**Background**

Beginners who want to fly by camera at home need a small quadcopter with guarded propellers that they can crash, repair and fly again. The maker is a small drone shop. It solders and assembles by hand and can't pay for moulds. It expects to sell 300 a year. This is a middle-priced product, so cost matters, but not above repair.

**Goals**

- Hover for 3 minutes on one charge.
- Give full thrust of at least twice the flying weight.
- Weigh no more than 35 g, ready to fly.
- Fit a case pocket 105 mm square and 45 mm high, with the cell in.
- Let the owner set the camera anywhere from level to 20° up.
- Hit a wall at 3 m/s, nose or side first, without breaking or losing the cell.
- Let the cell be changed by hand, and a motor with hand tools and no soldering.

**Constraints**

- Cell: the one-cell stick pack that owners already have, 3.8 V and 250 mAh, 11 by 6.4 by 52 mm, 7 g, with a BT2.0 plug. Packs swell a little with age.
- Propellers: the 1.2 inch class, 31 mm across, for 1 mm shafts.
- Motors: the usual mount of three M1.4 screws on a 6.6 mm circle.
- Electronics: the standard 25.5 mm square whoop hole pattern, with 3 mm holes.
- Camera: analogue, 14 mm wide, with an M2 thread in each side.
- Radio: 2.4 GHz ELRS control, and 5.8 GHz analogue video at 25 mW.
- Use: indoors, dry, at room temperature.

# The design

**What the brief asks in numbers**

- At the 35 g limit, twice the weight is 70 g of thrust, or 17.5 g a propeller.
- A wall hit at 3 m/s brings ½ × 0.035 × 3² = 0.16 J. The 7 g cell carries 0.032 J of its own.
- Three minutes at an estimated 13 W of hover takes 0.65 Wh. The cell holds 3.8 × 0.25 = 0.95 Wh.

**Design decisions**

1. **Motors hang under arches.** An upright motor on flat spokes is simpler and lighter, but its spokes stand in the propeller's jet. I hang each motor from a pad on three arched spokes, in the slower air being drawn in. Thrust then presses the propeller towards its motor, so a plain press fit on the shaft is enough. The shaft tip lies 13.7 mm below the mounting face. That face is 15.2 mm above the ring's underside, so the tip stays 1.5 mm inside the guard. The price is shade: beyond the pad, the spokes cover about a quarter of the disc.

2. **Rotor axes 48.7 mm apart.** The guard rings are 42.9 mm outside. If they touched, the plan would shrink to 86 mm, but only 11.9 mm would remain between propeller tips. The cell and its holder need 13.6 mm there. At 48.7 mm the tips are 17.7 mm apart, so the cell hangs between the jets. The gaps between rings also take the board mounts and canopy posts. The plan becomes 91.6 mm square.

3. **The board is turned 45°.** Set square, its corners would reach within 13.8 mm of the rotor axes, at blade height, and the blades reach 15.5 mm. Turned, its four holes fall in the gaps between rings, 18.03 mm from the centre. Its cut-back edges clear the inner spokes by about 1 mm. One FR4 board, 1.6 mm thick, carries the flight controller, gyroscope, receiver, video transmitter and motor drives. Separate boards would add plugs and wires.

4. **The cell goes underneath, in two loops.** On top of the canopy, its front end would sit less than 10° above the line of sight with the camera fully tilted, and so in the picture. Underneath, it slides out forward without opening anything. The loops are also the feet, so no legs add to the height. Each opening is 11.6 by 7 mm, which leaves 0.3 mm a side and 0.6 mm for swelling. The cell's centre is 1 mm behind the middle, to balance the camera.

5. **Foam holds the cell.** A latch would need a catch for one exact pack length. A sponge strip in each loop, squeezed 1 mm, presses with an estimated 3.4 N. Together they should give about 9 N of friction. A 3 m/s nose hit then moves the cell 0.0315 J / 9 N = 3.5 mm, and it has 9 mm to go before it leaves the rear loop.

6. **The frame is one nylon piece.** Flat-cut sheet can't make the arches. Filament printing would put weak layer joints across the steep part of each spoke. Powder-printed PA12 needs no mould and no supports. The spokes are 1.3 mm thick and widen from 5.5 to 7.2 mm. Flight hardly loads them: 0.23 N / 3 × 17 mm / 1.4 mm³ gives about 1 MPa at the root. Crashes are the real load.

7. **The canopy carries camera and antenna.** Its cheeks are 14 mm apart inside, so the two camera screws serve as pivots and clamp. The lens opening stops the tilt just beyond 0 and 25°. The front post sits in a round recess, the rear one in a slot 0.4 mm longer than wide. I expect the 46 mm post spacing of two printed pieces to differ by about ±0.3 mm. The slot and the front play together take ±0.4 mm.

8. **Two screws hold three pieces.** Each M2 × 6 screw passes through a battery holder and the frame into a canopy post, with 4 mm of thread. A broken holder costs one screw and one small print, which is why the loops aren't part of the frame.

**Each rotor: need against supply**

- Motor: size 0802, 22,000 rpm per volt, which gives 0.43 mN·m per ampere above the 0.3 A it idles at.
- Full throttle: about 1 mN·m at 55,000 rpm for 23 g of thrust. The motor gives 1.16 mN·m peak but only 0.73 steadily, so full throttle is for bursts.
- Hover: 7.25 g a rotor, or 1 × 7.25 / 23 = 0.32 mN·m.
- There is no reducer. Two bronze bushes guide the shaft, and a thrust washer takes the 0.23 N.
- Supply: about 14 A at full throttle, from a plug rated at 15 A peak and a cell rated at 250 mAh × 75C = 18.8 A. At 1 mN·m each motor needs about 2.6 A. I allow 3.2 A for a freshly charged cell, slightly over the motor's 3 A rating. That stays open: the controllers must cap the current at 3 A and end each burst before the windings overheat, and neither limit is set yet.

**Wires**

- Three 0.7 mm leads from each motor pass through a hook under the inner spoke. The hook stays more than 2 mm above the blades. The leads end in a plug under the board.
- The camera's leads go round the board's front right edge and up to its back.
- The battery leads are bonded at their roots. The mated plugs hang beside the cell, within reach of fingers.
- The video coax runs under the canopy to an antenna that rises rearward at 35°. The free half of the receiver's 31 mm quarter-wave wire stands up behind the camera.

**Making, for 300 a year**

- Frame: PA12, powder-printed rings down, tumbled, with the board screws' pilot holes drilled to 1.15 mm.
- Canopy: PA12, powder-printed posts down, tumbled.
- Battery holders, 600: PA12, printed on their sides so that legs and tab bend along the layers, then tumbled.
- Flight board: etched FR4, with parts soldered on both faces.
- Bought: motors, propellers, camera, antennas, cell, plugs, screws, foam, and silicone grommets with brass spacers. The spacers set the grommets' squeeze at 0.3 mm.

**Assembly**

1. Solder sockets and leads to the board, bond the battery leads, and fit grommets and spacers.
2. Plug in the motors while the board is loose.
3. Raise each motor into its cage, drive three screws from above, and push its leads into their hook.
4. Lay the board on its bosses and drive four M1.4 × 7 screws.
5. Glue the antenna into the canopy, then fit the camera, its screws and its plug.
6. Stand the canopy on the frame and press on the coax plug.
7. Turn the aircraft over and fit the holders, with their foam, by one screw each.
8. Check the motor directions, then press on the propellers.
9. Slide in the cell from the front, blank end first, and plug it in.

To change a motor, take off the canopy and lift the board, because the plugs don't pass between board and ring.

**Check against the brief**

| Target | Verdict |
|---|---|
| 3 minutes of hover | To be tested; needs 68% of the cell at 13 W |
| Thrust twice the weight | To be tested; 4 × 23 / 29 = 3.2 before the spokes' shade |
| 35 g | To be weighed; estimate 29 g |
| 105 mm square, 45 high | Met: 91.6 mm square, 38.9 high |
| Camera 0 to 20° | Met: 0 to 25° |
| Wall at 3 m/s, nothing breaks | Not met by the sums: about 40 N against yield at 10.8 N; to be tested once the frame is stronger |
| Wall at 3 m/s, cell stays | To be tested; 3.5 mm of slide calculated, 6.3 mm on a pack 0.4 mm thinner |
| Cell by hand | To be tested; it slides out forward against an estimated 9 N; a swollen pack grips harder and must be tried too |
| Motor without soldering | Met, with nine screws to undo |
| Cell, propeller, motor, board and camera interfaces | Met: 11.6 × 7 mm opening for the cell, BT2.0 plug; 1 mm shaft; M1.4 on 6.6 mm; 3 mm holes on 25.5 mm; 14 mm between cheeks, M2 screws |
| Control and video radio | To be tested; radio values and chip pins must be checked before boards are ordered |
| 300 a year, no moulds | Met: about six a week; the plastic pieces are printed, the board etched |
| Middle price | Not costed; prints, board and bought parts must be priced before release |
| Indoors, dry, room temperature | To be tested; the heat of motors and board must be worked out first |

**Weak spots: all stay open**

- Stopping 0.16 J within 4 mm takes about 40 N on average. I estimate that a ring reaches 0.6 of yield at 6.5 N from the side. Beyond that, the frame relies on the nylon's ductility. Stiffer rings would add mass. But yield comes at 6.5 / 0.6 = 10.8 N, and even two rings sharing the hit would take 20 N each. Before release, the rings and spokes must be made stronger and survive a wall at 3 m/s, still within 35 g and with 3 minutes of hover; the model doesn't have this yet. Their strength and their give have to be worked out together: a thicker ring yields later, but it also bends less, which shortens the 4 mm and raises the 40 N. At 10.8 N each, two rings would need at least 0.16 J / 21.6 N = 7.4 mm to stop the aircraft.
- About 9 N lengthwise at a loop's foot brings its legs to yield: 9 × 6.9 / 1.29 = 48 MPa. In a side hit the cell pushes across the legs with about 40 × 7 / 35 = 8 N; that stress must be worked out, and the legs thickened if needed.
- The loops have no end stop, so a nose hit at about 5 m/s throws the cell out. That is beyond the brief; the shop must be asked whether it wants a strap.
- The motor drives have no fuse. A blocked propeller draws about 8.7 A until its controller cuts it off. This must be shown to happen before anything overheats, or each drive needs a fuse.

design.py (build123d, millimetres) builds the pieces and their assembly, and ends with product, the parts list, where each made piece names the folder of its shop programs. Its other words: bodies: what moves as one, the first standing still; joins: how the copies of a body hold; joints: a tree, each at 0 in the pose drawn; holds_by: the pair that keeps a setting, or hand, or load; cables: drawn only; order: each copy with the way it comes from, and how far; show: about six seconds of the product at work; comes_out: pulls right out; in_place: wound, tied or threaded where it sits; yearly: how many are made in a year; spec: the ratings, loads, sizes and flows of such a product; drives: what moves each axis; balances: it walks, flies, swims or balances. Part 1 of 2:

FILE: design.py
"""Inverted-motor 1.2 inch FPV whoop. The nose points to +y; it stands on its two battery loops."""
import math

from build123d import *

# Layout
ARM = 24.35                      # rotor axes lie at (+-ARM, +-ARM): wheelbase 69
CORNERS = {"front left": (-1, 1), "front right": (1, 1), "rear right": (1, -1), "rear left": (-1, -1)}
BOARD_PATTERN = 25.5             # standard whoop board pattern, turned 45 degrees
MOUNT_R = BOARD_PATTERN / math.sqrt(2)
POST_Y = 23                      # canopy posts
MOTOR_PCD = 6.6                  # standard three-screw M1.4 motor mount
LUG_ANGLE = 60                   # first motor screw, from the inner spoke

# Frame
FRAME_Z = 11                     # underside of the rings
RING_OD, RING_ID, RING_H, RING_EDGE = 42.9, 39.3, 2, 0.8
PAD_TOP, PAD_T, PAD_D, PAD_HOLE, LOBE_R = 16.7, 1.5, 8.6, 3.7, 2.4
PAD_TAB_R, PAD_TAB_W, SPOKE_ROOT_W, SPOKE_FOOT_W, SPOKE_T = 5.3, 4.2, 5.5, 7.2, 1.3
SPOKE_ARCH = [(3.6, 15.95), (14.4, 12.2), (20.6, 1.1)]       # radius and height of its middle: root, knee, foot
WEB_T, WEB_W, WEB_SPAN, NECK_W = 1.7, 1.9, 9, 4.4
BRIDGE_X, BRIDGE_W, BRIDGE_R = 28.6, 1.4, 13
BOSS_D, SEAT_D, POST_WEB_Y = 5, 5, 23.5
BOSS_H, BOSS_BLEND = 1, 0.5      # each boss stands proud of its web, which gives its screw two diameters of thread
KEEPER_AT, KEEPER_ASIDE, KEEPER_L = 0.6, 1, 1.6             # hook for the motor leads, at this share of the inner spoke's arch
KEEPER_ROOM, KEEPER_T, KEEPER_MOUTH = (2.6, 1.1), 0.8, 0.55       # the soft leads are pushed in one by one
FOOT_D, FOOT_H, FOOT_PLAY = 3.3, 0.9, 0.2       # locates a canopy post and does the same for its screw
FOOT_SLOT = 0.4                  # the rear seat is a slot, so much longer than wide, which takes up the scatter of the posts' distance
M14_CLEAR, M14_PILOT, M2_CLEAR, M2_PILOT = 1.6, 1.15, 2.2, 1.6
LEAD_IN, KNURL = 0.3, 0.15
PLUG_GRIP = 0.02

# Canopy
CANOPY_W, CHEEK_T, HOOD_T = 15.8, 0.9, 1
CANOPY_ROWS = [                  # y, height of the crown, height at the cheeks
    (-21, 20.7, 20.4), (-18, 21.9, 20.8), (-15, 25.4, 22.6), (-12, 30.5, 25.7), (-9, 35.1, 30.5),
    (-6, 37.6, 34.3), (-3, 38.6, 35.8), (0, 38.9, 36.1), (3, 38.6, 35.6), (6, 37.7, 33.8),
    (9, 35.6, 29.8), (12, 31.3, 25.2), (15, 24.9, 21.2), (18, 21.4, 19.8), (21, 20.7, 20.4)]
SHOULDER_Y, TAPER_AT, NECK_AT = 8.3, (6.6, 13.3), (2.2, 20.9)
CHEEK_Z = 19.4
CHEEK_EDGE = [(0, 28), (1.8, 23), (8.3, CHEEK_Z)]
POST_D, POST_TOP, POST_BORE, POST_THREAD = 4, 20.7, 2, 5
LENS_OPENING, ANTENNA_HOLE = 8.3, 4.8
SPINE_W, SPINE_T, SPINE_FROM, SPINE_Z = 8, 2.3, -8, 19       # rib under the tail, round the antenna hole

# Camera: 14 mm nano size
PIVOT_Y, PIVOT_Z = 5.3, 27.7
TILT, TILT_MIN, TILT_MAX = 20, 0, 25       # the ends of the lens opening are the stops
CAMERA_W, CAMERA_H, CAMERA_FRONT, CAMERA_BACK, CAMERA_R = 14, 11, 1.8, 4.2, 2.5      # case
LENS_D, LENS_REACH, GLASS_D = 7.9, 10.6, 6

# Video antenna
ANTENNA_FOOT, ANTENNA_RISE = (0, -9.7, 21), 35
SLEEVE_D, SLEEVE_L, FERRULE_D, FERRULE_L, WHIP_D, WHIP_L = 3, 7.7, 1.9, 3.3, 1, 5.3
CRADLE_L, CRADLE_T, GLUE_PLAY, COAX_NOTCH = 4.5, 0.9, 0.1, 1.2       # the sleeve is glued into a trough, with its foot on a heel

# Battery holder
LOOP_Y, LOOP_T, LOOP_W, LOOP_FLOOR, TAB_T = 19, 2, 13.6, 0.9, 1.2
WINDOW_W, WINDOW_H, WINDOW_R, WINDOW_EDGE = 11.6, 7, 1, 0.15       # passes a swollen pack
EAR_H, EAR_PLAY = 1.2, 0.15      # two ears stand inside the rings and keep the loop square
RIB_T, RIB_H, HEAD_ROOM = 0.8, 0.9, 4.2              # ribs stiffen the tab on both sides of the screw head
TIP_RELIEF_D, TIP_RELIEF_H = 2.4, 0.8                # clears the tip of the board screw above
FOAM_W, FOAM_H, FOAM_L, FOAM_Y, POCKET_WALL = 4, 3, 10, 18.1, 0.8       # D-section strip in a pocket of the top bar
FOAM_SQUEEZE = 1                 # about 3.4 N a strip, spread over 35 mm2 of the pouch; 1.9 N on a pack that is 0.4 thinner

# Cell and its plugs
CELL_W, CELL_H = 11, 6.4         # standard whoop stick pack section
CELL_L, CELL_R, CELL_NOSE_R = 52, 0.8, 1.2           # 250 mAh pack
CELL_Y = -1                      # it balances the camera, and can slide 9 forward before it leaves the rear loop
POWER_PLUG, CELL_PLUG_L, POWER_PITCH, POWER_LEAD_D = (7, 5.4, 3.1), 5, 2, 1.5       # BT2.0, as plain housings
POWER_PLUG_AT = (-8.8, 3, 4.4)   # the mated pair hangs on edge beside the cell, free to the left and below
SEAL_D, SEAL_H = 2.6, 2.2        # adhesive round the roots of the battery leads

# Flight board and its mounts
BOARD_T, BOARD_HOLE, BOARD_CORNER_R, BOARD_WAIST = 1.6, 3, 2.6, (11.3, 6.7)
GROMMET_D, GROMMET_BORE, GROMMET_LOW, GROMMET_HIGH = 5, 2, 1, 2       # plain bore, one thin and one thick flange
GROMMET_SQUEEZE, SPACER_BORE = 0.3, 1.5              # the screw seats on a spacer tube, which sets the squeeze
PLUG_PITCH, PIN_HOLE, PIN_L = 1.25, 0.5, 2.3         # 1.25 mm pitch; housings and pins are one solid
SOCKET_AT, SOCKET_TURN = (13.15, 3.4), -29           # middle pin of the front right motor socket
SOCKET_L, SOCKET_W, SOCKET_H, SOCKET_SHIFT = 5.5, 3.2, 4.2, -0.45       # Molex PicoBlade 53047-0310
SOCKET_WALL, PLUG_DEPTH, PLUG_LIP = 0.4, 3, 1
LEAD_D, LEAD_WAY = 0.7, 1.15     # motor and camera leads; the motor leads' way between socket and ring
SERVICE_AT, SERVICE_SOCKET = (0, -13.1), (7, 3.4, 3.7)
COAX_AT, COAX_D, COAX_H, COAX_HEAD, COAX_TOP = (13.2, 0), 2, 1.25, 3.3, 2.9      # U.FL
BATTERY_PADS, BATTERY_HOLE = {"plus": (-7, -8.6), "minus": (-4.8, -11)}, 1.3
CAMERA_PADS = {"video": (6.1, 9.9), "5V": (7, 9), "ground": (7.9, 8.1)}
AERIAL_AT, AERIAL_H, AERIAL_D, AERIAL_HOLE = (-6.2, 9.8), 3.4, 0.7, 0.5
AERIAL_L, AERIAL_KNEE = 31, (-5.3, -5)               # a quarter wave at 2.44 GHz; its free half stands up behind the camera

# Motor, size 0802; depths are from its mounting face
LUG_T, LUG_R, TUBE_D, STATOR_SEAT_D, TUBE_L, RECESS_D, RECESS_H = 1.4, 1.35, 3.3, 2.9, 7, 2.7, 1.2
BELL_D, BELL_WALL, BELL_FROM, BELL_TO, HUB_D, HUB_TO, CAP_SPOKES = 10.4, 0.35, 2.6, 6.6, 3.4, 8.6, 5
SHAFT_D, SHAFT_TO = 1, 13.7
STATOR_D, STATOR_H, STATOR_FROM, SLOTS, TOOTH_W, SHOE_T, YOKE_D = 8, 2, 3.7, 9, 0.7, 0.35, 3.9
POLES, AIR_GAP, MAGNET_H, COIL_T = 12, 0.15, 2.6, 0.4
BUSH_D, BUSH_L, RUN_PLAY, END_PLAY, WASHER_T = 2, 1.5, 0.03, 0.05, 0.15
TAIL_FROM, TAIL_TO, TAIL_W, TAIL_H = 2.4, 5.8, 3.2, 2.1

# Propeller, 31 mm with three blades
PROP_D, PROP_HUB_D, PROP_HUB_H, PROP_BORE = 31, 3.8, 4.6, 0.99
BLADE_ROWS = [(1.2, 2.6, 44, 0.8), (4, 4.2, 40, 0.6), (7, 5, 33, 0.5), (10, 4.9, 27, 0.45), (13, 4.1, 23, 0.4), (PROP_D / 2 - 0.05, 1.8, 20, 0.3)]      # radius, chord, angle, thickness

ON_BASE = (Align.CENTER, Align.CENTER, Align.MIN)
HANGING = (Align.CENTER, Align.CENTER, Align.MAX)
WEB_Z = FRAME_Z + WEB_T
BOSS_Z = WEB_Z + BOSS_H
BOARD_Z = BOSS_Z + GROMMET_LOW
BOARD_TOP = BOARD_Z + BOARD_T
MOTOR_Z = FRAME_Z + PAD_TOP - PAD_T
BAR_Z = LOOP_FLOOR + WINDOW_H
CELL_TOP = LOOP_FLOOR + CELL_H
FOAM_Z = CELL_TOP - FOAM_SQUEEZE + FOAM_H
SPACER_L = GROMMET_LOW + BOARD_T + GROMMET_HIGH - GROMMET_SQUEEZE


def inward(sx, sy):
    """The angle of the line from a rotor axis to the centre."""
    return math.degrees(math.atan2(-sy, -sx))


def across_spoke(t):
    """The plane across a spoke at the share t of its arch: x runs across it, y out of the cage, z toward the ring."""
    path = Edge.make_three_point_arc(*[(r, 0, z) for r, z in SPOKE_ARCH])
    return Plane(path @ t, x_dir=(0, 1, 0), z_dir=path % t)


def spoke():
    """A strap with round edges, lofted along its arch and dished to follow the ring."""
    with BuildPart() as arch:
        for t in (k / 6 for k in range(7)):
            plane = across_spoke(t)
            half = (SPOKE_ROOT_W + t * (SPOKE_FOOT_W - SPOKE_ROOT_W) - SPOKE_T) / 2
            dish = half ** 2 / 2 * max(-plane.z_dir.Z / plane.origin.X, 0.01)
            with BuildSketch(plane):
                SlotArc(Edge.make_three_point_arc((-half, -dish), (0, 0), (half, -dish)), SPOKE_T)
        loft()
    return arch.part


def keeper(side):
    """The hook under an inner spoke; it is shut on the side toward which the leads swing."""
    (width, depth), top = KEEPER_ROOM, (Align.CENTER, Align.MAX)
    with BuildPart() as hook:
        with BuildSketch(across_spoke(KEEPER_AT).offset(-KEEPER_L / 2)) as section:
            with Locations((side * KEEPER_ASIDE, 0)):
                Rectangle(width + 2 * KEEPER_T, SPOKE_T / 2 + depth + KEEPER_T, align=top)
                Rectangle(width, SPOKE_T / 2 + depth, align=top, mode=Mode.SUBTRACT)
            with Locations((side * (KEEPER_ASIDE - width / 2), 0)):
                Rectangle(width, SPOKE_T / 2 + KEEPER_MOUTH, align=top, mode=Mode.SUBTRACT)
            fillet(section.vertices().group_by(Axis.Y)[0], KEEPER_T / 2)
        extrude(amount=KEEPER_L)
    return hook.part


def guard():
    """One ring with its three spokes and motor pad; the inner spoke lies along +x."""
    arch = spoke()
    with BuildPart() as cage:
        with BuildSketch(Plane.XZ) as rim:
            with Locations((RING_ID / 2, 0)):
                Rectangle((RING_OD - RING_ID) / 2, RING_H, align=Align.MIN)
            fillet(rim.vertices().group_by(Axis.X)[-1].sort_by(Axis.Y)[-1], RING_EDGE)
        revolve(axis=Axis.Z)
        with BuildSketch(Plane.XY.offset(PAD_TOP)):
            Circle(PAD_D / 2)
            with PolarLocations(MOTOR_PCD / 2, 3, LUG_ANGLE):
                Circle(LOBE_R)
            with PolarLocations(0, 3):
                Rectangle(PAD_TAB_R, PAD_TAB_W, align=(Align.MIN, Align.CENTER))
        extrude(amount=-PAD_T)
        with PolarLocations(0, 3):
            add(arch)
        with BuildSketch(Plane.XY.offset(PAD_TOP)):
            Circle(PAD_HOLE / 2)
            with PolarLocations(MOTOR_PCD / 2, 3, LUG_ANGLE):
                Circle(M14_CLEAR / 2)
        extrude(amount=-PAD_T, mode=Mode.SUBTRACT)
    return cage.part


def at_posts(d):
    """A circle at the front post, which locates the canopy, and a slot at the rear one, which keeps it in line."""
    with BuildSketch() as pair:
        with Locations((0, POST_Y)):
            Circle(d / 2)
        with Locations((0, -POST_Y)):
            SlotCenterToCenter(FOOT_SLOT, d, rotation=90)
    return pair.sketch


def make_frame():
    cage, hooks = guard(), {side: keeper(side) for side in (1, -1)}
    seats, screw_holes, recesses = at_posts(SEAT_D), at_posts(M2_CLEAR), at_posts(FOOT_D + FOOT_PLAY)
    with BuildPart() as frame:
        with BuildSketch() as webs:
            with PolarLocations(MOUNT_R, 4):
                Rectangle(WEB_W, WEB_SPAN, align=(Align.MIN, Align.CENTER))
                Circle(BOSS_D / 2)
            with PolarLocations(POST_WEB_Y, 2, 90):
                Rectangle(WEB_W, WEB_SPAN)
            add(seats)
            with PolarLocations(POST_Y, 2, 90):
                Rectangle(POST_Y - MOUNT_R, NECK_W, align=(Align.MAX, Align.CENTER))
            fillet([v for v in webs.vertices() if abs(abs(v.X) - MOUNT_R) < 0.01 and abs(abs(v.Y) - BOSS_D / 2) < 0.01
                    or abs(abs(v.Y) - MOUNT_R) < 0.01 and abs(abs(v.X) - BOSS_D / 2) < 0.01], BOSS_BLEND)
            with BuildSketch(mode=Mode.PRIVATE) as bridges:
                with PolarLocations(BRIDGE_X + BRIDGE_R, 2):
                    Circle(BRIDGE_R + BRIDGE_W / 2)
                    Circle(BRIDGE_R - BRIDGE_W / 2, mode=Mode.SUBTRACT)
                Rectangle(2 * BRIDGE_X + BRIDGE_R, WEB_SPAN, mode=Mode.INTERSECT)
            add(bridges.sketch)
            with GridLocations(2 * ARM, 2 * ARM, 2, 2):
                Circle((RING_OD + RING_ID) / 4, mode=Mode.SUBTRACT)
        extrude(amount=WEB_T)
        for sx, sy in CORNERS.values():
            with Locations(Pos(sx * ARM, sy * ARM) * Rot(0, 0, inward(sx, sy))):
                add(cage)
                add(hooks[sx * sy])
        with BuildSketch(Plane.XY.offset(WEB_T)):
            with PolarLocations(MOUNT_R, 4):
                Circle(BOSS_D / 2)
        extrude(amount=BOSS_H)
        with BuildSketch():
            with PolarLocations(MOUNT_R, 4):
                Circle(M14_PILOT / 2)
            add(screw_holes)
        extrude(amount=WEB_T + BOSS_H, mode=Mode.SUBTRACT)
        with BuildSketch(Plane.XY.offset(WEB_T)):
            add(recesses)
        extrude(amount=-FOOT_H, mode=Mode.SUBTRACT)
    return frame.part


def hood(wall=0.0):
    """The solid under the canopy's skin, or under its lining if a wall is given."""
    half, floor, last = CANOPY_W / 2, WEB_Z + 2, len(CANOPY_ROWS) - 1
    with BuildPart() as solid:
        for k, (y, crown, side) in enumerate(CANOPY_ROWS):
            a, b = CANOPY_ROWS[max(k - 1, 0)], CANOPY_ROWS[min(k + 1, last)]
            slopes = [(b[i] - a[i]) / (b[0] - a[0]) for i in (1, 2)]
            across = 2 * (crown - side) / half
            top = crown - wall * math.hypot(1, slopes[0])
            low = side - wall * math.hypot(1, slopes[1], across)
            reach = half + 0.5 + wall
            drop = (top - low) * (reach / half) ** 2
            with BuildSketch(Plane.XZ.offset(-y)):
                with BuildLine():
                    Bezier((-reach, top - drop), (0, top + drop), (reach, top - drop))
                    Polyline((reach, top - drop), (reach, floor - wall), (-reach, floor - wall), (-reach, top - drop))
                make_face()
        loft()
    return solid.part


def canopy_plan(inset=0.0):
    half = CANOPY_W / 2 - inset
    taper, neck = (TAPER_AT[0] - 1.15 * inset, TAPER_AT[1]), (NECK_AT[0] - 1.15 * inset, NECK_AT[1])
    with BuildSketch() as plan:
        with BuildLine():
            Line((half, -SHOULDER_Y), (half, SHOULDER_Y))
            for s in (1, -1):
                TangentArc((half, s * SHOULDER_Y), (taper[0], s * taper[1]), tangent=(0, s))
                Polyline((taper[0], s * taper[1]), (neck[0], s * neck[1]), (0, s * neck[1]))
            mirror(about=Plane.YZ)
        make_face()
    return plan.sketch


def antenna_place():
    """The sleeve's foot, with z along the antenna."""
    return Pos(*ANTENNA_FOOT) * Rot(90 - ANTENNA_RISE, 0, 0)


def camera_place(tilt=TILT):
    """The pivot, with y along the line of sight."""
    return Pos(0, PIVOT_Y, PIVOT_Z) * Rot(tilt, 0, 0)


def make_canopy():
    skin, lining, deep_lining, outline, inside = hood(), hood(HOOD_T), hood(SPINE_T), canopy_plan(), canopy_plan(CHEEK_T)
    with BuildPart() as cheeks:
        extrude(outline, amount=50)
        extrude(inside, amount=50, mode=Mode.SUBTRACT)
        with BuildSketch(Plane.YZ):
            with BuildLine():
                Spline(*CHEEK_EDGE, tangents=[(0, -1), (1, 0)])
                Polyline(CHEEK_EDGE[-1], (POST_Y, CHEEK_Z), (POST_Y, 45), (0, 45), CHEEK_EDGE[0])
            make_face()
        extrude(amount=CANOPY_W, both=True, mode=Mode.INTERSECT)
    with BuildPart() as spine:
        with Locations((0, SPINE_FROM, SPINE_Z)):
            Box(SPINE_W, POST_Y, 30, align=(Align.CENTER, Align.MAX, Align.MIN))
        add(deep_lining, mode=Mode.SUBTRACT)
    with BuildPart() as cradle:
        with Locations(antenna_place() * Pos(0, 0, -CRADLE_T)):
            Cylinder(SLEEVE_D / 2 + CRADLE_T, CRADLE_T + SLEEVE_L, align=ON_BASE)
        split(bisect_by=Plane(antenna_place() * Plane.XZ.location), keep=Keep.TOP)
    with BuildPart() as room:
        add(lining)
        add(cheeks.part, mode=Mode.SUBTRACT)
        add(spine.part, mode=Mode.SUBTRACT)
        add(cradle.part, mode=Mode.SUBTRACT)
    with BuildPart() as canopy:
        add(skin)
        add(room.part, mode=Mode.SUBTRACT)
        extrude(outline, amount=50, mode=Mode.INTERSECT)
        with BuildSketch(Plane.XY.offset(WEB_Z)):
            with PolarLocations(POST_Y, 2, 90):
                Circle(POST_D / 2)
        extrude(amount=POST_TOP - WEB_Z)
        with BuildSketch(Plane.XY.offset(SPINE_Z)):
            with PolarLocations(POST_Y, 2, 90):
                Polygon((0, -POST_D / 2), (0, POST_D / 2), (NECK_AT[1] - POST_Y, NECK_AT[0]), (NECK_AT[1] - POST_Y, -NECK_AT[0]), align=None)
        extrude(amount=POST_TOP - SPINE_Z)
        with PolarLocations(POST_Y, 2, 90):
            with Locations((0, 0, WEB_Z - FOOT_H)):
                Cone(FOOT_D / 2 - FOOT_PLAY, FOOT_D / 2, LEAD_IN, align=ON_BASE)
                with Locations((0, 0, LEAD_IN)):
                    Cylinder(FOOT_D / 2, FOOT_H - LEAD_IN, align=ON_BASE)
                Cylinder(M2_PILOT / 2, FOOT_H + POST_THREAD, align=ON_BASE, mode=Mode.SUBTRACT)
            with Locations((0, 0, WEB_Z + POST_THREAD)):
                Cylinder(POST_BORE / 2, POST_TOP, align=ON_BASE, mode=Mode.SUBTRACT)
        for reach in (CAMERA_FRONT + 2, LENS_REACH + 6):
            with BuildSketch(Plane(camera_place((TILT_MIN + TILT_MAX) / 2) * Plane.XZ.offset(-reach).location)):
                SlotCenterToCenter(2 * reach * math.tan(math.radians(TILT_MAX - TILT_MIN) / 2), LENS_OPENING, rotation=90)
        loft(mode=Mode.SUBTRACT)
        with BuildSketch(Plane(antenna_place())):
            with Locations((0, (ANTENNA_HOLE - SLEEVE_D) / 2)):
                Circle(ANTENNA_HOLE / 2)
            Rectangle(ANTENNA_HOLE, ANTENNA_HOLE, align=(Align.CENTER, Align.MAX), mode=Mode.SUBTRACT)
            Circle((SLEEVE_D + GLUE_PLAY) / 2)
        extrude(amount=CRADLE_L, mode=Mode.SUBTRACT)
        with BuildSketch(Plane(antenna_place()).offset(CRADLE_L)):
            with Locations((0, (ANTENNA_HOLE - SLEEVE_D) / 2 - GLUE_PLAY)):
                Circle(ANTENNA_HOLE / 2)
        extrude(amount=SLEEVE_L, mode=Mode.SUBTRACT)
        with Locations(antenna_place()):
            Cylinder(COAX_NOTCH / 2, CRADLE_T, align=HANGING, mode=Mode.SUBTRACT)
        with BuildSketch(Plane.YZ):
            with Locations((PIVOT_Y, PIVOT_Z)):
                Circle(M2_CLEAR / 2)
        extrude(amount=CANOPY_W, both=True, mode=Mode.SUBTRACT)
    return canopy.part


def make_battery_holder():
    """Its origin is the screw's axis on the face that bears on the frame; the loop lies toward -y."""
    reach, pocket, bar = POST_Y - LOOP_Y, POST_Y - FOAM_Y, FRAME_Z - BAR_Z
    with BuildPart() as holder:
        with BuildSketch(Plane.XZ.offset(reach)):
            Rectangle(LOOP_W, FRAME_Z, align=(Align.CENTER, Align.MAX))
            with Locations((0, LOOP_FLOOR - FRAME_Z)):
                RectangleRounded(WINDOW_W, WINDOW_H, WINDOW_R, align=(Align.CENTER, Align.MIN), mode=Mode.SUBTRACT)
        extrude(amount=LOOP_T / 2, both=True)
        window = [e for e in holder.edges() if abs(e.center().X) < WINDOW_W / 2 + 0.1 and LOOP_FLOOR - 0.1 < e.center().Z + FRAME_Z < BAR_Z + 0.1]
        chamfer([e for e in window if abs(e.center().Y + reach) > 0.1], WINDOW_EDGE)
        with BuildSketch(Plane.YZ) as saddle:
            with Locations((-pocket, 0)):
                Rectangle(FOAM_W + 2 * POCKET_WALL, bar, align=(Align.CENTER, Align.MAX))
            chamfer(saddle.vertices().group_by(Axis.Y)[0], LEAD_IN)
        extrude(amount=FOAM_L / 2 + POCKET_WALL, both=True)
        with BuildSketch():
            Circle(SEAT_D / 2)
            Rectangle(HEAD_ROOM + 2 * RIB_T, reach, align=(Align.CENTER, Align.MAX))
        extrude(amount=-TAB_T)
        with BuildSketch(Plane.YZ.offset(HEAD_ROOM / 2), Plane.YZ.offset(-HEAD_ROOM / 2 - RIB_T)):
            Polygon((-reach, -TAB_T), (-reach, -bar), (-HEAD_ROOM / 2, -bar), (0, -TAB_T - RIB_H), (0, -TAB_T), align=None)
        extrude(amount=RIB_T)
        Cylinder(M2_CLEAR / 2, TAB_T, align=HANGING, mode=Mode.SUBTRACT)
        with Locations((0, MOUNT_R - POST_Y)):
            Cylinder(TIP_RELIEF_D / 2, TIP_RELIEF_H, align=HANGING, mode=Mode.SUBTRACT)
        with Locations((0, -pocket, FOAM_Z - FRAME_Z)):
            Box(FOAM_L, FOAM_W, bar, align=HANGING, mode=Mode.SUBTRACT)
        with BuildSketch():
            with Locations((0, -reach)):
                Rectangle(LOOP_W, LOOP_T)
            with BuildSketch(mode=Mode.PRIVATE) as bores:
                with Locations((ARM, ARM - POST_Y), (-ARM, ARM - POST_Y)):
                    Circle(RING_ID / 2 - EAR_PLAY)
            add(bores.sketch, mode=Mode.INTERSECT)
        extrude(amount=EAR_H)
        chamfer([e for e in holder.edges().group_by(Axis.Z)[-1] if e.geom_type == GeomType.CIRCLE], LEAD_IN)
    return holder.part


def make_battery_foam():
    """At its free size, hanging from its adhesive face."""
    with BuildPart() as foam:
        with BuildSketch(Plane.YZ):
            Rectangle(FOAM_W, FOAM_H - FOAM_W / 2, align=(Align.CENTER, Align.MAX))
            with BuildLine():
                side = FOAM_W / 2 - FOAM_H
                ThreePointArc((-FOAM_W / 2, side), (0, -FOAM_H), (FOAM_W / 2, side))
                Line((FOAM_W / 2, side), (-FOAM_W / 2, side))
            make_face()
        extrude(amount=FOAM_L / 2, both=True)
    return foam.part


def board_outline():
    """Corner arcs (start, tip, end) and the two waist points that follow each, anticlockwise."""
    waist = Vector(BOARD_WAIST) - Vector(MOUNT_R, 0)
    turn = math.atan2(waist.Y, waist.X) - math.acos(BOARD_CORNER_R / waist.length)
    x, y = MOUNT_R + BOARD_CORNER_R * math.cos(turn), BOARD_CORNER_R * math.sin(turn)
    quarter = [(x, -y), (MOUNT_R + BOARD_CORNER_R, 0), (x, y), BOARD_WAIST, BOARD_WAIST[::-1]]
    return [[Vector(p).rotate(Axis.Z, 90 * k) for p in quarter] for k in range(4)]


def socket_place(sx, sy):
    """The middle pin of a motor socket, on the board's underside; y points to the board's edge."""
    return Pos(sx * SOCKET_AT[0], sy * SOCKET_AT[1]) * Rot(0, 0, sx * sy * SOCKET_TURN + (180 if sy < 0 else 0))


def make_flight_board():
    quarters = board_outline()
    with BuildPart() as board:
        with BuildSketch():
            with BuildLine():
                for points, following in zip(quarters, quarters[1:] + quarters[:1]):
                    ThreePointArc(*points[:3])
                    Polyline(*points[2:], following[0])
            make_face()
            with PolarLocations(MOUNT_R, 4):
                Circle(BOARD_HOLE / 2, mode=Mode.SUBTRACT)
            with Locations(*[socket_place(*corner) for corner in CORNERS.values()]):
                with GridLocations(PLUG_PITCH, 0, 3, 1):
                    Circle(PIN_HOLE / 2, mode=Mode.SUBTRACT)
            with Locations(*BATTERY_PADS.values()):
                Circle(BATTERY_HOLE / 2, mode=Mode.SUBTRACT)
            with Locations(AERIAL_AT):
                Circle(AERIAL_HOLE / 2, mode=Mode.SUBTRACT)
        extrude(amount=BOARD_T)
    return board.part


def turned(*profile):
    """A solid of revolution about z, from (radius, z) corners."""
    with BuildPart() as part:
        with BuildSketch(Plane.XZ):
            Polygon(*profile, align=None)
        revolve(axis=Axis.Z)
    return part.part


def make_grommet():
    """At its free size."""
    with BuildPart() as grommet:
        Cylinder(GROMMET_D / 2, GROMMET_LOW + BOARD_T + GROMMET_HIGH, align=ON_BASE)
        fillet(grommet.edges().filter_by(GeomType.CIRCLE), 0.2)
        with BuildSketch(Plane.XY.offset(GROMMET_LOW)):
            Circle(GROMMET_D)
            Circle(BOARD_HOLE / 2, mode=Mode.SUBTRACT)
        extrude(amount=BOARD_T, mode=Mode.SUBTRACT)
        Hole(GROMMET_BORE / 2)
    return grommet.part


def make_grommet_spacer():
    with BuildPart() as spacer:
        Cylinder(GROMMET_BORE / 2, SPACER_L, align=ON_BASE)
        Hole(SPACER_BORE / 2)
    return spacer.part


def screw(d, length, head_d, head_h, edge, key=None, knurls=0):
    """A screw with a cross recess, or with a hexagon socket for that key; its head may have so many straight knurls."""
    with BuildPart() as part:
        Cylinder(d / 2, length, align=HANGING)
        chamfer(part.edges().sort_by(Axis.Z)[0], d / 10)
        Cylinder(head_d / 2, head_h, align=ON_BASE)
        fillet(part.edges().sort_by(Axis.Z)[-1], edge)
        if knurls:
            with BuildSketch():
                with PolarLocations(head_d / 2, knurls):
                    Rectangle(KNURL, KNURL, rotation=45)
            extrude(amount=head_h, mode=Mode.SUBTRACT)
        if key:
            with BuildSketch(Plane.XY.offset(head_h)):
                RegularPolygon(key / 2, 6, major_radius=False)
            extrude(amount=-0.6 * head_h, mode=Mode.SUBTRACT)
        else:
            for plane in (Plane.XZ, Plane.YZ):
                with BuildSketch(plane):
                    Polygon((-1.1, head_h), (-0.3, 0.1), (0.3, 0.1), (1.1, head_h), align=None)
                extrude(amount=0.17, both=True, mode=Mode.SUBTRACT)
    return part.part


def make_motor_screw():
    return screw(1.4, 4, 3, 0.7, 0.15)


def make_board_screw():
    return screw(1.4, 7, 4, 0.7, 0.3)


def make_holder_screw():
    return screw(2, 6, 3.8, 1.3, 0.2, key=1.5, knurls=32)


def make_camera_screw():
    return screw(2, 3, 3.2, 1.7, 0.25, key=1.5)


def make_motor_base():
    with BuildPart() as base:
        with BuildSketch() as star:
            Circle(TUBE_D / 2 + 0.5)
            with PolarLocations(MOTOR_PCD / 4, 3, LUG_ANGLE):
                SlotCenterToCenter(MOTOR_PCD / 2, 2 * LUG_R)
            fillet([v for v in star.vertices() if abs(math.hypot(v.X, v.Y) - TUBE_D / 2 - 0.5) < 0.01 and abs(v.Y) > 0.01], 0.5)
            with PolarLocations(MOTOR_PCD / 2, 3, LUG_ANGLE):
                Circle(0.7, mode=Mode.SUBTRACT)
        extrude(amount=-LUG_T)
        Cylinder(TUBE_D / 2, STATOR_FROM, align=HANGING)
        Cylinder(STATOR_SEAT_D / 2, TUBE_L, align=HANGING)
        CounterBoreHole(BUSH_D / 2 - 0.3, RECESS_D / 2, RECESS_H)
        with Locations((0, 0, -RECESS_H), (0, 0, BUSH_L - TUBE_L)):
            Cylinder(BUSH_D / 2, BUSH_L, align=HANGING, mode=Mode.SUBTRACT)
    return base.part


def make_motor_bush():
    with BuildPart() as bush:
        Cylinder(BUSH_D / 2, BUSH_L, align=HANGING)
        Hole((SHAFT_D + RUN_PLAY) / 2)
    return bush.part


def make_motor_stator():
    """Ten insulated laminations, 0.2 thick, as one solid"""
    with BuildPart() as stator:
        with BuildSketch(Plane.XY.offset(-STATOR_FROM)):
            Circle(STATOR_D / 2)
            Circle(STATOR_D / 2 - SHOE_T, mode=Mode.SUBTRACT)
            with PolarLocations(STATOR_D / 2, SLOTS, 180 / SLOTS):
                Rectangle(2, 0.6, mode=Mode.SUBTRACT)
            with PolarLocations(0, SLOTS):
                Rectangle((STATOR_D - SHOE_T) / 2, TOOTH_W, align=(Align.MIN, Align.CENTER))
            Circle(YOKE_D / 2)
            Circle(STATOR_SEAT_D / 2, mode=Mode.SUBTRACT)
        extrude(amount=-STATOR_H)
    return stator.part


def make_motor_winding():
    """Nine coils and the ring of links between them."""
    middle, inner, outer = -STATOR_FROM - STATOR_H / 2, YOKE_D / 2 + 0.3, STATOR_D / 2 - SHOE_T - 0.15
    with BuildPart() as coil:
        with BuildSketch(Plane.YZ.offset(inner)):
            with Locations((0, middle)):
                RectangleRounded(TOOTH_W + 2 * COIL_T, STATOR_H + 2 * COIL_T, COIL_T)
                Rectangle(TOOTH_W, STATOR_H, mode=Mode.SUBTRACT)
        extrude(amount=outer - inner)
    with BuildPart() as winding:
        with PolarLocations(0, SLOTS):
            add(coil.part)
        with BuildSketch(Plane.XY.offset(COIL_T / 2 - STATOR_FROM)):
            Circle(inner + 0.3)
            Circle(inner - 0.3, mode=Mode.SUBTRACT)
        extrude(amount=COIL_T)
    return winding.part


def make_motor_tail():
    """The insulating block in which the three phases meet their leads."""
    with BuildPart() as tail:
        with BuildSketch(Plane.XY.offset(-0.3)):
            Polygon((TUBE_D / 2 - 0.2, -0.6), (TAIL_FROM, -0.6), (TAIL_FROM + 1, -TAIL_W / 2), (TAIL_TO, -TAIL_W / 2),
                    (TAIL_TO, TAIL_W / 2), (TAIL_FROM + 1, TAIL_W / 2), (TAIL_FROM, 0.6), (TUBE_D / 2 - 0.2, 0.6), align=None)
        extrude(amount=0.3 - TAIL_H)
        Cylinder(TUBE_D / 2, TAIL_H, align=HANGING, mode=Mode.SUBTRACT)
        Cylinder(TAIL_FROM, LUG_T, align=HANGING, mode=Mode.SUBTRACT)
    return tail.part


def make_motor_bell():
    r = BELL_D / 2
    return turned((r - BELL_WALL, -BELL_FROM), (r - BELL_WALL, -BELL_TO), (r, -BELL_TO), (r, -BELL_FROM))


def make_motor_magnet():
    """The twelve poles and their adhesive, as one ring"""
    outer, inner = BELL_D / 2 - BELL_WALL, STATOR_D / 2 + AIR_GAP
    with BuildPart() as magnets:
        with BuildSketch(Plane.XY.offset(-STATOR_FROM - STATOR_H / 2)):
            Circle(outer)
            Circle(inner, mode=Mode.SUBTRACT)
            with PolarLocations(outer - 0.15, POLES):
                Rectangle(1, 0.4, align=(Align.MAX, Align.CENTER), mode=Mode.SUBTRACT)
        extrude(amount=MAGNET_H / 2, both=True)
    return magnets.part


def make_motor_cap():
    r, hub, spigot, face = BELL_D / 2, HUB_D / 2, BELL_D / 2 - BELL_WALL, TUBE_L + WASHER_T + END_PLAY
    blank = turned((SHAFT_D / 2, -face), (SHAFT_D / 2, -HUB_TO), (hub, -HUB_TO), (hub, 0.5 - HUB_TO), (r - 0.8, -BELL_TO - 0.8), (r, -BELL_TO),
                   (spigot, -BELL_TO), (spigot, 0.5 - BELL_TO), (spigot - 0.4, 0.5 - BELL_TO), (r - 1, -BELL_TO - 0.3), (hub, 1 - HUB_TO), (hub, -face))
    with BuildPart() as cap:
        add(blank)
        with BuildSketch() as windows:
            Circle(r - 1.1)
            Circle(hub + 0.3, mode=Mode.SUBTRACT)
            with PolarLocations(0, CAP_SPOKES):
                Rectangle(r, 0.6, align=(Align.MIN, Align.CENTER), mode=Mode.SUBTRACT)
            fillet(windows.vertices(), 0.5)
        extrude(amount=-HUB_TO, mode=Mode.SUBTRACT)
    return cap.part


def make_motor_shaft():
    with BuildPart() as shaft:
        with Locations((0, 0, -0.4)):
            Cylinder(SHAFT_D / 2, SHAFT_TO - 0.4, align=HANGING)
        chamfer(shaft.edges().sort_by(Axis.Z)[0], 0.15)
    return shaft.part


def make_motor_collar():
    r, low = RECESS_D / 2 - 0.15, END_PLAY - RECESS_H
    return turned((0, -0.4), (SHAFT_D / 2, -0.4), (SHAFT_D / 2, low), (r, low), (r, -0.15), (0, -0.15))


def make_motor_washer():
    low = -TUBE_L - END_PLAY - WASHER_T
    return turned((SHAFT_D / 2, low), (BUSH_D / 2, low), (BUSH_D / 2, low + WASHER_T), (SHAFT_D / 2, low + WASHER_T))


def propeller(hand):
    """hand 1 blows downward when it turns anticlockwise as seen from above, -1 when it turns clockwise."""
    with BuildPart() as blade:
        for radius, chord, angle, thick in BLADE_ROWS:
            with BuildSketch(Plane.YZ.offset(radius)):
                with Locations(Pos(0, -PROP_HUB_H / 2) * Rot(0, 0, hand * angle)):
                    Ellipse(chord / 2, thick / 2)
        loft()
    with BuildPart() as prop:
        Cylinder(PROP_HUB_D / 2, PROP_HUB_H, align=HANGING)
        fillet(prop.edges().sort_by(Axis.Z)[0], 0.4)
        with PolarLocations(0, 3):
            add(blade.part)
        CounterSinkHole(PROP_BORE / 2, PROP_BORE / 2 + LEAD_IN, counter_sink_angle=90)
    return prop.part


def make_propeller_cw():
    return propeller(-1)


def make_propeller_ccw():
    return propeller(1)


def make_camera():
    with BuildPart() as camera:
        with BuildSketch(Plane.XZ.offset(CAMERA_BACK)):
            RectangleRounded(CAMERA_W, CAMERA_H, CAMERA_R)
        extrude(amount=-CAMERA_BACK - CAMERA_FRONT)
        chamfer(camera.faces().sort_by(Axis.Y)[-1].edges(), LEAD_IN)
        with BuildSketch(Plane.XZ):
            Circle(LENS_D / 2)
        extrude(amount=-LENS_REACH)
        chamfer(camera.faces().sort_by(Axis.Y)[-1].edges(), 0.15)
        with BuildSketch(Plane.XZ.offset(-LENS_REACH)):
            Circle(GLASS_D / 2)
        extrude(amount=1, mode=Mode.SUBTRACT)
        with Locations(Plane.YZ.offset(CAMERA_W / 2), Plane.ZY.offset(CAMERA_W / 2)):
            Hole(1, 2.8)
        with Locations(CAMERA_SOCKET):
            Box(*plug_body(), align=ON_BASE, mode=Mode.SUBTRACT)
    return camera.part


def make_camera_glass():
    with BuildPart() as glass:
        with BuildSketch():
            with BuildLine():
                TangentArc((0, LENS_REACH), (GLASS_D / 2, LENS_REACH - 0.3), tangent=(1, 0))
                Polyline((GLASS_D / 2, LENS_REACH - 0.3), (GLASS_D / 2, LENS_REACH - 1), (0, LENS_REACH - 1), (0, LENS_REACH))
            make_face()
        revolve(axis=Axis.Y)
    return glass.part


def plug_body():
    return SOCKET_L - 2 * SOCKET_WALL, SOCKET_W - 2 * SOCKET_WALL, PLUG_DEPTH


def make_plug():
    """Three ways; its origin is at the socket's mouth, and it enters along +z."""
    length, width, depth = plug_body()
    with BuildPart() as plug:
        Box(length + PLUG_GRIP, width + PLUG_GRIP, depth, align=ON_BASE)
        chamfer(plug.faces().sort_by(Axis.Z)[-1].edges(), LEAD_IN)
        with Locations((0, -width / 2)):
            Box(0.6, 0.6, depth, align=ON_BASE, mode=Mode.SUBTRACT)
        Box(SOCKET_L - 0.2, SOCKET_W - 0.3, PLUG_LIP, align=HANGING)
    return plug.part


def make_motor_socket():
    length, width, depth = plug_body()
    with BuildPart() as socket:
        with Locations((0, SOCKET_SHIFT)):
            Box(SOCKET_L, SOCKET_W, SOCKET_H, align=HANGING)
        with BuildSketch(Plane.XY.offset(-SOCKET_H)):
            with Locations((0, SOCKET_SHIFT)):
                Rectangle(length, width)
            with Locations((0, SOCKET_SHIFT - width / 2)):
                Rectangle(0.5, 0.5, mode=Mode.SUBTRACT)
        extrude(amount=depth, mode=Mode.SUBTRACT)
        with GridLocations(PLUG_PITCH, 0, 3, 1):
            Cylinder(PIN_HOLE / 2 - 0.07, PIN_L, align=ON_BASE)
    return socket.part


def make_service_socket():
    length, width, height = SERVICE_SOCKET
    with BuildPart() as socket:
        Box(length, width, height, align=HANGING)
        with BuildSketch(Plane.XY.offset(-height)):
            Rectangle(length - 0.9, width - 0.9)
            with GridLocations(PLUG_PITCH, 0, 4, 1):
                Rectangle(0.3, 0.3, mode=Mode.SUBTRACT)
        extrude(amount=height - 0.8, mode=Mode.SUBTRACT)
    return socket.part


def make_antenna_socket():
    with BuildPart() as socket:
        Box(2.6, 2.6, 0.35, align=ON_BASE)
        Cylinder(COAX_D / 2, COAX_H, align=ON_BASE)
        chamfer(socket.edges().sort_by(Axis.Z)[-1], 0.15)
    return socket.part


def make_antenna_plug():
    with BuildPart() as plug:
        with BuildSketch(Plane.XY.offset(COAX_TOP)):
            RectangleRounded(COAX_HEAD, COAX_HEAD, 0.3)
        extrude(amount=-1.3)
        with Locations((0, 0, 0.35)):
            Cylinder(COAX_D / 2 + 0.4, COAX_TOP - 1, align=ON_BASE)
        Cylinder((COAX_D - PLUG_GRIP) / 2, COAX_H, align=ON_BASE, mode=Mode.SUBTRACT)
    return plug.part


def make_antenna_sleeve():
    top = SLEEVE_L + FERRULE_L
    return turned((0, 0), (SLEEVE_D / 2, 0), (SLEEVE_D / 2, SLEEVE_L), (FERRULE_D / 2, SLEEVE_L), (FERRULE_D / 2, top), (WHIP_D / 2, top), (WHIP_D / 2, SLEEVE_L), (0, SLEEVE_L))


def make_antenna_whip():
    with BuildPart() as whip:
        with Locations((0, 0, SLEEVE_L)):
            Cylinder(WHIP_D / 2, FERRULE_L + WHIP_L, align=ON_BASE)
    return whip.part


def make_receiver_aerial():
    """Its origin is at its hole, on top of the board."""
    run, bend = Vector(AERIAL_KNEE) - Vector(AERIAL_AT), 3 * AERIAL_D
    upright = AERIAL_L - AERIAL_H - run.length + (4 - math.pi) * bend
    with BuildPart() as aerial:
        with BuildLine():
            FilletPolyline((0, 0, 0), (0, 0, AERIAL_H), (run.X, run.Y, AERIAL_H), (run.X, run.Y, AERIAL_H + upright), radius=bend)
        with BuildSketch():
            Circle(AERIAL_D / 2)
        sweep()
        Cylinder(AERIAL_HOLE / 2 - 0.07, BOARD_T, align=HANGING)
    return aerial.part


def make_cell():
    with BuildPart() as cell:
        Box(CELL_W, CELL_L, CELL_H, align=ON_BASE)
        fillet(cell.edges().filter_by(Axis.X), CELL_NOSE_R)
        fillet([e for f in cell.faces().filter_by(Axis.X) for e in f.edges()], CELL_R)
    return cell.part


def make_lead_seal():
    """It hangs from the board's underside, in the board's coordinates."""
    plus, minus = BATTERY_PADS.values()
    with BuildPart() as seal:
        with BuildSketch():
            SlotCenterPoint((Vector(plus) + Vector(minus)) / 2, plus, SEAL_D)
        extrude(amount=-SEAL_H)
        fillet(seal.edges().group_by(Axis.Z)[0], LEAD_IN)
        with Locations(plus, minus):
            Hole(POWER_LEAD_D / 2)
    return seal.part


def power_nose(grip=0.0):
    """The keyed section that both battery plugs share."""
    with BuildSketch() as nose:
        Rectangle(POWER_PLUG[1] - 1 + grip, POWER_PLUG[2] - 1 + grip)
        chamfer(nose.vertices().group_by(Axis.Y)[-1], 0.6)
    return nose.sketch


def make_power_plug():
    length, width, height = POWER_PLUG
    nose = power_nose()
    with BuildPart() as plug:
        Box(length, width, height, align=(Align.MIN, Align.CENTER, Align.CENTER))
        fillet(plug.edges().filter_by(Axis.X), 0.3)
        with BuildSketch(Plane.YZ.offset(length)):
            add(nose)
        extrude(amount=-4, mode=Mode.SUBTRACT)
    return plug.part


def make_cell_plug():
    length, width, height = POWER_PLUG
    nose = power_nose(PLUG_GRIP)
    with BuildPart() as plug:
        with Locations((length, 0, 0)):
            Box(CELL_PLUG_L, width, height, align=(Align.MIN, Align.CENTER, Align.CENTER))
        fillet(plug.edges().filter_by(Axis.X), 0.3)
        with BuildSketch(Plane.YZ.offset(length)):
            add(nose)
        extrude(amount=-4)
        chamfer(plug.faces().sort_by(Axis.X)[0].edges(), 0.2)
    return plug.part

CAMERA_SOCKET = Pos(0, -CAMERA_BACK, 2) * Rot(-90, 0, 0)
MOTORS = [Pos(sx * ARM, sy * ARM, MOTOR_Z) * Rot(0, 0, inward(sx, sy)) for sx, sy in CORNERS.values()]
SOCKETS = [Pos(0, 0, BOARD_Z) * socket_place(*corner) for corner in CORNERS.values()]
MOUNTS = [Rot(0, 0, 90 * k) * Pos(MOUNT_R, 0, BOSS_Z) for k in range(4)]
POSTS = [Rot(0, 0, 180 * k) * Pos(0, POST_Y, FRAME_Z) for k in range(2)]
POWER_PLACE = Pos(*POWER_PLUG_AT) * Rot(0, 0, 90) * Rot(90, 0, 0)

if __name__ == "__main__":
    base, bush, stator, winding, tail = make_motor_base(), make_motor_bush(), make_motor_stator(), make_motor_winding(), make_motor_tail()
    bell, magnet, cap, shaft, collar, washer = make_motor_bell(), make_motor_magnet(), make_motor_cap(), make_motor_shaft(), make_motor_collar(), make_motor_washer()
    clockwise, anticlockwise, holder, grommet = make_propeller_cw(), make_propeller_ccw(), make_battery_holder(), make_grommet()
    motor_screw, board_screw, holder_screw, camera_screw = make_motor_screw(), make_board_screw(), make_holder_screw(), make_camera_screw()
    socket, plug, foam, spacer = make_motor_socket(), make_plug(), make_battery_foam(), make_grommet_spacer()
    lugs = [Rot(0, 0, LUG_ANGLE + 120 * k) * Pos(MOTOR_PCD / 2, 0, PAD_T) for k in range(3)]
    assembly = Compound(children=[
        Pos(0, 0, FRAME_Z) * make_frame(),  # Frame-1
        Pos(0, 0, 0) * make_canopy(),  # Canopy-1
        *[place * holder for place in POSTS],  # Battery holder
        *[place * Pos(0, FOAM_Y - POST_Y, FOAM_Z - FRAME_Z) * foam for place in POSTS],  # Battery foam
        *[place * Pos(0, 0, -TAB_T) * Rot(180, 0, 0) * holder_screw for place in POSTS],  # Holder screw
        Pos(0, 0, BOARD_Z) * make_flight_board(),  # Flight board-1
        *[place * grommet for place in MOUNTS],  # Grommet
        *[place * spacer for place in MOUNTS],  # Grommet spacer
        *[place * Pos(0, 0, SPACER_L) * board_screw for place in MOUNTS],  # Board screw
        *[place * socket for place in SOCKETS],  # Motor socket
        *[place * Pos(0, SOCKET_SHIFT, -SOCKET_H) * plug for place in SOCKETS],  # Motor plug
        Pos(*SERVICE_AT, BOARD_Z) * make_service_socket(),  # Service socket-1
        Pos(*COAX_AT, BOARD_TOP) * make_antenna_socket(),  # Antenna socket-1
        Pos(*COAX_AT, BOARD_TOP) * make_antenna_plug(),  # Antenna plug-1
        antenna_place() * make_antenna_sleeve(),  # Antenna sleeve-1
        antenna_place() * make_antenna_whip(),  # Antenna whip-1
        Pos(*AERIAL_AT, BOARD_TOP) * make_receiver_aerial(),  # Receiver aerial-1
        *[place * base for place in MOTORS],  # Motor base
        *[place * Pos(0, 0, z) * bush for place in MOTORS for z in (-RECESS_H, BUSH_L - TUBE_L)],  # Motor bush
        *[place * stator for place in MOTORS],  # Motor stator
        *[place * winding for place in MOTORS],  # Motor winding
        *[place * tail for place in MOTORS],  # Motor tail
        *[place * bell for place in MOTORS],  # Motor bell
        *[place * magnet for place in MOTORS],  # Motor magnet
        *[place * cap for place in MOTORS],  # Motor cap
        *[place * shaft for place in MOTORS],  # Motor shaft
        *[place * collar for place in MOTORS],  # Motor collar
        *[place * washer for place in MOTORS],  # Motor washer
        *[place * lug * motor_screw for place in MOTORS for lug in lugs],  # Motor screw
        *[place * Pos(0, 0, -HUB_TO) * clockwise for place in MOTORS[0::2]],  # Propeller CW
        *[place * Pos(0, 0, -HUB_TO) * anticlockwise for place in MOTORS[1::2]],  # Propeller CCW
        camera_place() * make_camera(),  # Camera-1
        camera_place() * make_camera_glass(),  # Camera glass-1
        camera_place() * CAMERA_SOCKET * plug,  # Camera plug-1
        *[camera_place() * Rot(0, 90 * s, 0) * Pos(0, 0, CANOPY_W / 2) * camera_screw for s in (1, -1)],  # Camera screw
        Pos(0, CELL_Y, LOOP_FLOOR) * make_cell(),  # Cell-1
        Pos(0, 0, BOARD_Z) * make_lead_seal(),  # Lead seal-1
        POWER_PLACE * make_power_plug(),  # Power plug-1
        POWER_PLACE * make_cell_plug(),  # Cell plug-1
    ])


def lead(d, finish, points, start, end, bodies=None):
    """A cable through the points, leaving along start and arriving along end."""
    points = [Vector(p) for p in points]
    ways = [Vector(start), *((b - p).normalized() + (p - a).normalized() for a, p, b in zip(points, points[1:], points[2:])), Vector(end)]
    tidy = lambda v: [round(c, 2) for c in v]
    return {"d": d, "finish": finish, "through": [[body, tidy(p), tidy(w.normalized())] for body, p, w in zip(bodies or ["frame"] * len(points), points, ways)]}


def motor_leads(sx, sy):
    """Three phases: through the hook under the inner spoke, aside over the ring, down past the socket and up into the plug."""
    motor, socket = MOTORS[list(CORNERS.values()).index((sx, sy))], Pos(0, 0, BOARD_Z) * socket_place(sx, sy)
    under = lambda r, aside, z: (motor * Pos(r, sx * sy * aside, z - MOTOR_Z)).position
    hook = motor * Pos(0, 0, FRAME_Z - MOTOR_Z) * across_spoke(KEEPER_AT).location
    leads = []
    for k in (-1, 0, 1):
        beside = lambda y, z, along=k * PLUG_PITCH: (socket * Pos(sx * sy * along, y, z)).position
        hooked = [(hook * Pos(sx * sy * (KEEPER_ASIDE + 0.8 * k), -(SPOKE_T + KEEPER_ROOM[1]) / 2 - 0.1, z)).position for z in (-KEEPER_L / 2, KEEPER_L / 2)]
        end, gap = -SOCKET_H - PLUG_LIP, SOCKET_SHIFT + (SOCKET_W + LEAD_WAY) / 2
        loop = (gap - SOCKET_SHIFT) / 2
        points = [under(TAIL_TO, 0.9 * k, 25), under(10, 0.3 + 0.85 * k, 24.2), *hooked, under(17.5, 2.7 + 0.9 * k, 17.7),
                  beside(3.8, -0.6, 0.9 * k - 0.5), beside(2.2, -1.45, 1.15 * k - 0.1), beside(gap, -2.8), beside(gap, end),
                  beside(gap - loop, end - loop), beside(SOCKET_SHIFT, end)]
        leads.append(lead(LEAD_D, "black rubber", points, under(1, 0, 0) - under(0, 0, 0), (0, 0, 1)))
    return leads


def camera_leads():
    """From their pads round the board's edge, under the cheek, and in a slack loop to the camera's back."""
    leads, out = [], Vector(1, 1, 0).normalized()
    for k, (pad, finish) in enumerate(zip(CAMERA_PADS.values(), ("yellow plastic", "red plastic", "black plastic"))):
        at, across = Vector(*pad, BOARD_Z - 0.35), (k - 1) * PLUG_PITCH
        edge = at + out * (sum(BOARD_WAIST) / math.sqrt(2) - at.dot(out)) + Vector(0.4, -0.4, 0)
        plug = camera_place() * CAMERA_SOCKET * Pos(across, 0, -PLUG_LIP)
        points = [at, edge + Vector(0, 0, -0.1), edge + out * 0.75 + Vector(0, 0, 1.1), edge + out * 0.3 + Vector(0, 0, 2.7), edge - out * 1.8 + Vector(0, 0, 3.9),
                  (3.4 + across, 2.6 - across / 2, 18.9), (2.2 + across, -3, 21), (0.6 + across, -4.6, 25), plug.position]
        leads.append(lead(LEAD_D, finish, points, out, (0, math.cos(math.radians(TILT)), math.sin(math.radians(TILT))), ["frame"] * (len(points) - 1) + ["camera"]))
    return leads


def power_leads():
    """The aircraft's pair drops from the board and runs forward beside the cell; the cell's pair leaves its front corner, outside the loops."""
    leads, (x, y, z) = [], POWER_PLUG_AT
    for s, (px, py), finish, cell_finish in zip((1, -1), BATTERY_PADS.values(), ("blue rubber", "white rubber"), ("red rubber", "black rubber")):
        level = z + s * POWER_PITCH / 2
        points = [(x, y, level), ((2 * x + px) / 3, py + 4.2, level + 1.8), (px, py, BOARD_Z - SEAL_H - 0.5), (px, py, BOARD_Z)]
        leads.append(lead(POWER_LEAD_D, finish, points, (0, -1, 0), UP))
        points = [(-CELL_W / 2, CELL_Y + CELL_L / 2 - CELL_NOSE_R, level), (-(LOOP_W + POWER_LEAD_D) / 2 - 0.5, LOOP_Y + LOOP_T / 2, level), (x, y + POWER_PLUG[0] + CELL_PLUG_L, level)]
        leads.append(lead(POWER_LEAD_D, cell_finish, points, (-1, -0.8, 0), (0, -1, 0), ["cell", "frame", "frame"]))
    return leads


def antenna_lead():
    z, rise = BOARD_TOP + COAX_TOP - 0.7, math.radians(ANTENNA_RISE)
    points = [(COAX_AT[0] - COAX_HEAD / 2, 0, z), (7.9, -1, z), (2.6, -4.2, z + 0.1), ANTENNA_FOOT]
    return lead(0.9, "#d8c68c plastic", points, (-1, -0.2, 0), (0, -math.cos(rise), math.sin(rise)))


def named(piece, count):
    return [f"{piece}-{k + 1}" for k in range(count)]


def thread(d, pitch, length):
    return [{"male": True, "d": d, "pitch": pitch, "from": [0, 0, 0], "to": [0, 0, -length]}]


MOTOR = "brushless outrunner motor 0802 22000KV 1S 3 A"
CAMERA = "analogue FPV nano camera 14 mm with M2 brass inserts, 5 V 0.1 A"
ANTENNA = "5.8 GHz sleeve dipole antenna"
FIXED_PARTS = ("Motor base", "Motor stator", "Motor winding", "Motor tail")
TURNING_PARTS = ("Motor bell", "Motor magnet", "Motor cap", "Motor shaft", "Motor collar", "Motor washer")
PROPELLERS = ["Propeller CW-1", "Propeller CCW-1", "Propeller CW-2", "Propeller CCW-2"]
ROTORS = [f"{corner} rotor" for corner in CORNERS]
SENSE = [sx * sy for sx, sy in CORNERS.values()]          # -1 clockwise from above
UP, DOWN = [0, 0, 1], [0, 0, -1]
TAPPED_LUGS = [{"male": False, "d": 1.4, "pitch": 0.3, "from": list(p.position), "to": list(p.position - Vector(0, 0, LUG_T))} for p in PolarLocations(MOTOR_PCD / 2, 3, LUG_ANGLE).locations]
TAPPED_SIDES = [{"male": False, "d": 2, "pitch": 0.4, "from": [s * CAMERA_W / 2, 0, 0], "to": [s * (CAMERA_W / 2 - 2.8), 0, 0]} for s in (1, -1)]
SIGHT = Vector(0, math.cos(math.radians(TILT)), math.sin(math.radians(TILT)))


def spin(*turns):
    """Each rotor, in its own sense, to so many turns from the start."""
    return {rotor: 360 * sense * n for rotor, sense, n in zip(ROTORS, SENSE, turns)}


product = {
    "name": "Inverted-motor 1.2 inch FPV whoop quadcopter",
    "yearly": 300,
    "pieces": {
        "Frame": {"folder": "frame", "material": "PA12", "finish": "#262524 plastic"},
        "Canopy": {"folder": "canopy", "material": "PA12", "finish": "#262524 plastic"},
        "Battery holder": {"folder": "battery_holder", "material": "PA12", "finish": "#262524 plastic"},
        "Battery foam": {"bought": "self-adhesive firm EPDM sponge strip, D section 4 x 3, 10 long", "material": "foam", "finish": "black rubber", "grams": 0.03},
        "Flight board": {"folder": "flight_board", "material": "FR4", "finish": "#181716 plastic"},
        "Grommet": {"bought": "silicone flight controller grommet for a 3 mm hole, 2 mm bore", "material": "silicone", "finish": "#6a6c72 rubber", "grams": 0.06},
        "Grommet spacer": {"bought": "brass spacer tube 2 x 1.5, 4.3 long", "material": "brass C260", "finish": "brass", "grams": 0.05},
        "Motor screw": {"bought": "cross recessed flat cheese head screw M1.4x4 with a thread lock patch", "material": "steel", "finish": "#8c8074 steel", "grams": 0.08, "threads": thread(1.4, 0.3, 4)},
        "Board screw": {"bought": "cross recessed wide head thread-forming screw M1.4x7", "material": "steel", "finish": "blackened steel", "grams": 0.14, "threads": thread(1.4, -0.3, 7)},
        "Holder screw": {"bought": "low knurled socket head thread-forming screw M2x6", "material": "steel", "finish": "blackened steel", "grams": 0.23, "threads": thread(2, -0.4, 6)},
        "Camera screw": {"bought": "small socket head screw M2x3 with a thread lock patch", "material": "steel", "finish": "blackened steel", "grams": 0.16, "threads": thread(2, 0.4, 3)},
        "Motor base": {"bought": MOTOR, "material": "aluminium 7075-T6", "finish": "#1f4f8c paint", "grams": 0.14, "threads": TAPPED_LUGS},
        "Motor bush": {"bought": MOTOR, "material": "sintered bronze", "finish": "bronze", "grams": 0.025},
        "Motor stator": {"bought": MOTOR, "material": "electrical steel NO20, 0.2 mm laminations", "finish": "steel", "grams": 0.35},
        "Motor winding": {"bought": MOTOR, "material": "copper", "finish": "copper", "grams": 0.25},
        "Motor tail": {"bought": MOTOR, "material": "PA6", "finish": "black plastic", "grams": 0.02},
        "Motor bell": {"bought": MOTOR, "material": "steel", "finish": "chrome", "grams": 0.35},
        "Motor magnet": {"bought": MOTOR, "material": "neodymium", "finish": "nickel", "grams": 0.34},
        "Motor cap": {"bought": MOTOR, "material": "aluminium 7075-T6", "finish": "#1f4f8c paint", "grams": 0.1},
        "Motor shaft": {"bought": MOTOR, "material": "stainless steel 420", "finish": "stainless steel", "grams": 0.08},
        "Motor collar": {"bought": MOTOR, "material": "aluminium 7075-T6", "finish": "#1f4f8c paint", "grams": 0.01},
        "Motor washer": {"bought": MOTOR, "material": "phosphor bronze", "finish": "bronze", "grams": 0.003},
        "Propeller CW": {"bought": "31 mm three-blade propeller, clockwise, 1 mm bore", "material": "PC", "finish": "#3a3d42 plastic", "grams": 0.14},
        "Propeller CCW": {"bought": "31 mm three-blade propeller, anticlockwise, 1 mm bore", "material": "PC", "finish": "#3a3d42 plastic", "grams": 0.14},
        "Motor socket": {"bought": "1.25 mm three-pin board socket, PicoBlade 53047-0310", "material": "PA6", "finish": "#b9b6ae plastic", "grams": 0.08},
        "Motor plug": {"bought": "1.25 mm three-pin keyed plug, PicoBlade 51021-0300", "material": "PA6", "finish": "#b9b6ae plastic", "grams": 0.04},
        "Service socket": {"bought": "1.25 mm four-pin board socket for the USB adapter", "material": "PA6", "finish": "#b9b6ae plastic", "grams": 0.08},
        "Antenna socket": {"bought": "U.FL board socket", "material": "brass C260", "finish": "gold", "grams": 0.02},
        "Antenna plug": {"bought": "U.FL coaxial plug", "material": "brass C260", "finish": "brass", "grams": 0.06},
        "Antenna sleeve": {"bought": ANTENNA, "material": "brass C260", "finish": "brass", "grams": 0.25},
        "Antenna whip": {"bought": ANTENNA, "material": "copper", "finish": "#a39d92 plastic", "grams": 0.03},
        "Receiver aerial": {"bought": "2.4 GHz insulated wire antenna, 31 mm", "material": "copper", "finish": "red plastic", "grams": 0.03},
        "Camera": {"bought": CAMERA, "material": "ABS", "finish": "#222120 plastic", "grams": 1.7, "threads": TAPPED_SIDES},
        "Camera glass": {"bought": CAMERA, "material": "glass", "finish": "#485056 plastic", "grams": 0.06},
        "Camera plug": {"bought": "1.25 mm three-pin keyed camera plug", "material": "PA6", "finish": "#b9b6ae plastic", "grams": 0.04},
        "Cell": {"bought": "LiHV lithium polymer cell 1S 3.8 V 250 mAh 75C", "material": "lithium polymer pouch", "finish": "#3b3c40 plastic", "grams": 7},
        "Lead seal": {"bought": "flexible staking adhesive", "material": "rubber", "finish": "black rubber", "grams": 0.03},
        "Power plug": {"bought": "BT2.0 battery plug, aircraft side, 15 A peak", "material": "PA6", "finish": "#b9b6ae plastic", "grams": 0.25},
        "Cell plug": {"bought": "BT2.0 battery plug, cell side, 15 A peak", "material": "PA6", "finish": "#b9b6ae plastic", "grams": 0.2},
    },
    "bodies": {
        "frame": ["Frame-1"],
        **{rotor: [f"{part}-{k + 1}" for part in TURNING_PARTS] + [PROPELLERS[k]] for k, rotor in enumerate(ROTORS)},
        "camera": ["Camera-1", "Camera glass-1", "Camera plug-1", *named("Camera screw", 2)],
        "cell": ["Cell-1"],
    },
    "joins": [
        *[[prop, f"Motor shaft-{k + 1}", "press"] for k, prop in enumerate(PROPELLERS)],
        *[[part, "Flight board-1", "solder"] for part in (*named("Motor socket", 4), "Service socket-1", "Antenna socket-1", "Receiver aerial-1")],
        *[[plug, socket, "press"] for plug, socket in zip(named("Motor plug", 4), named("Motor socket", 4))],
        ["Antenna plug-1", "Antenna socket-1", "press"],
        ["Camera plug-1", "Camera-1", "press"],
        ["Cell plug-1", "Power plug-1", "press"],
        ["Antenna sleeve-1", "Canopy-1", "glue"],
        ["Lead seal-1", "Flight board-1", "glue"],
        *[[foam, holder, "glue"] for foam, holder in zip(named("Battery foam", 2), named("Battery holder", 2))],
    ],
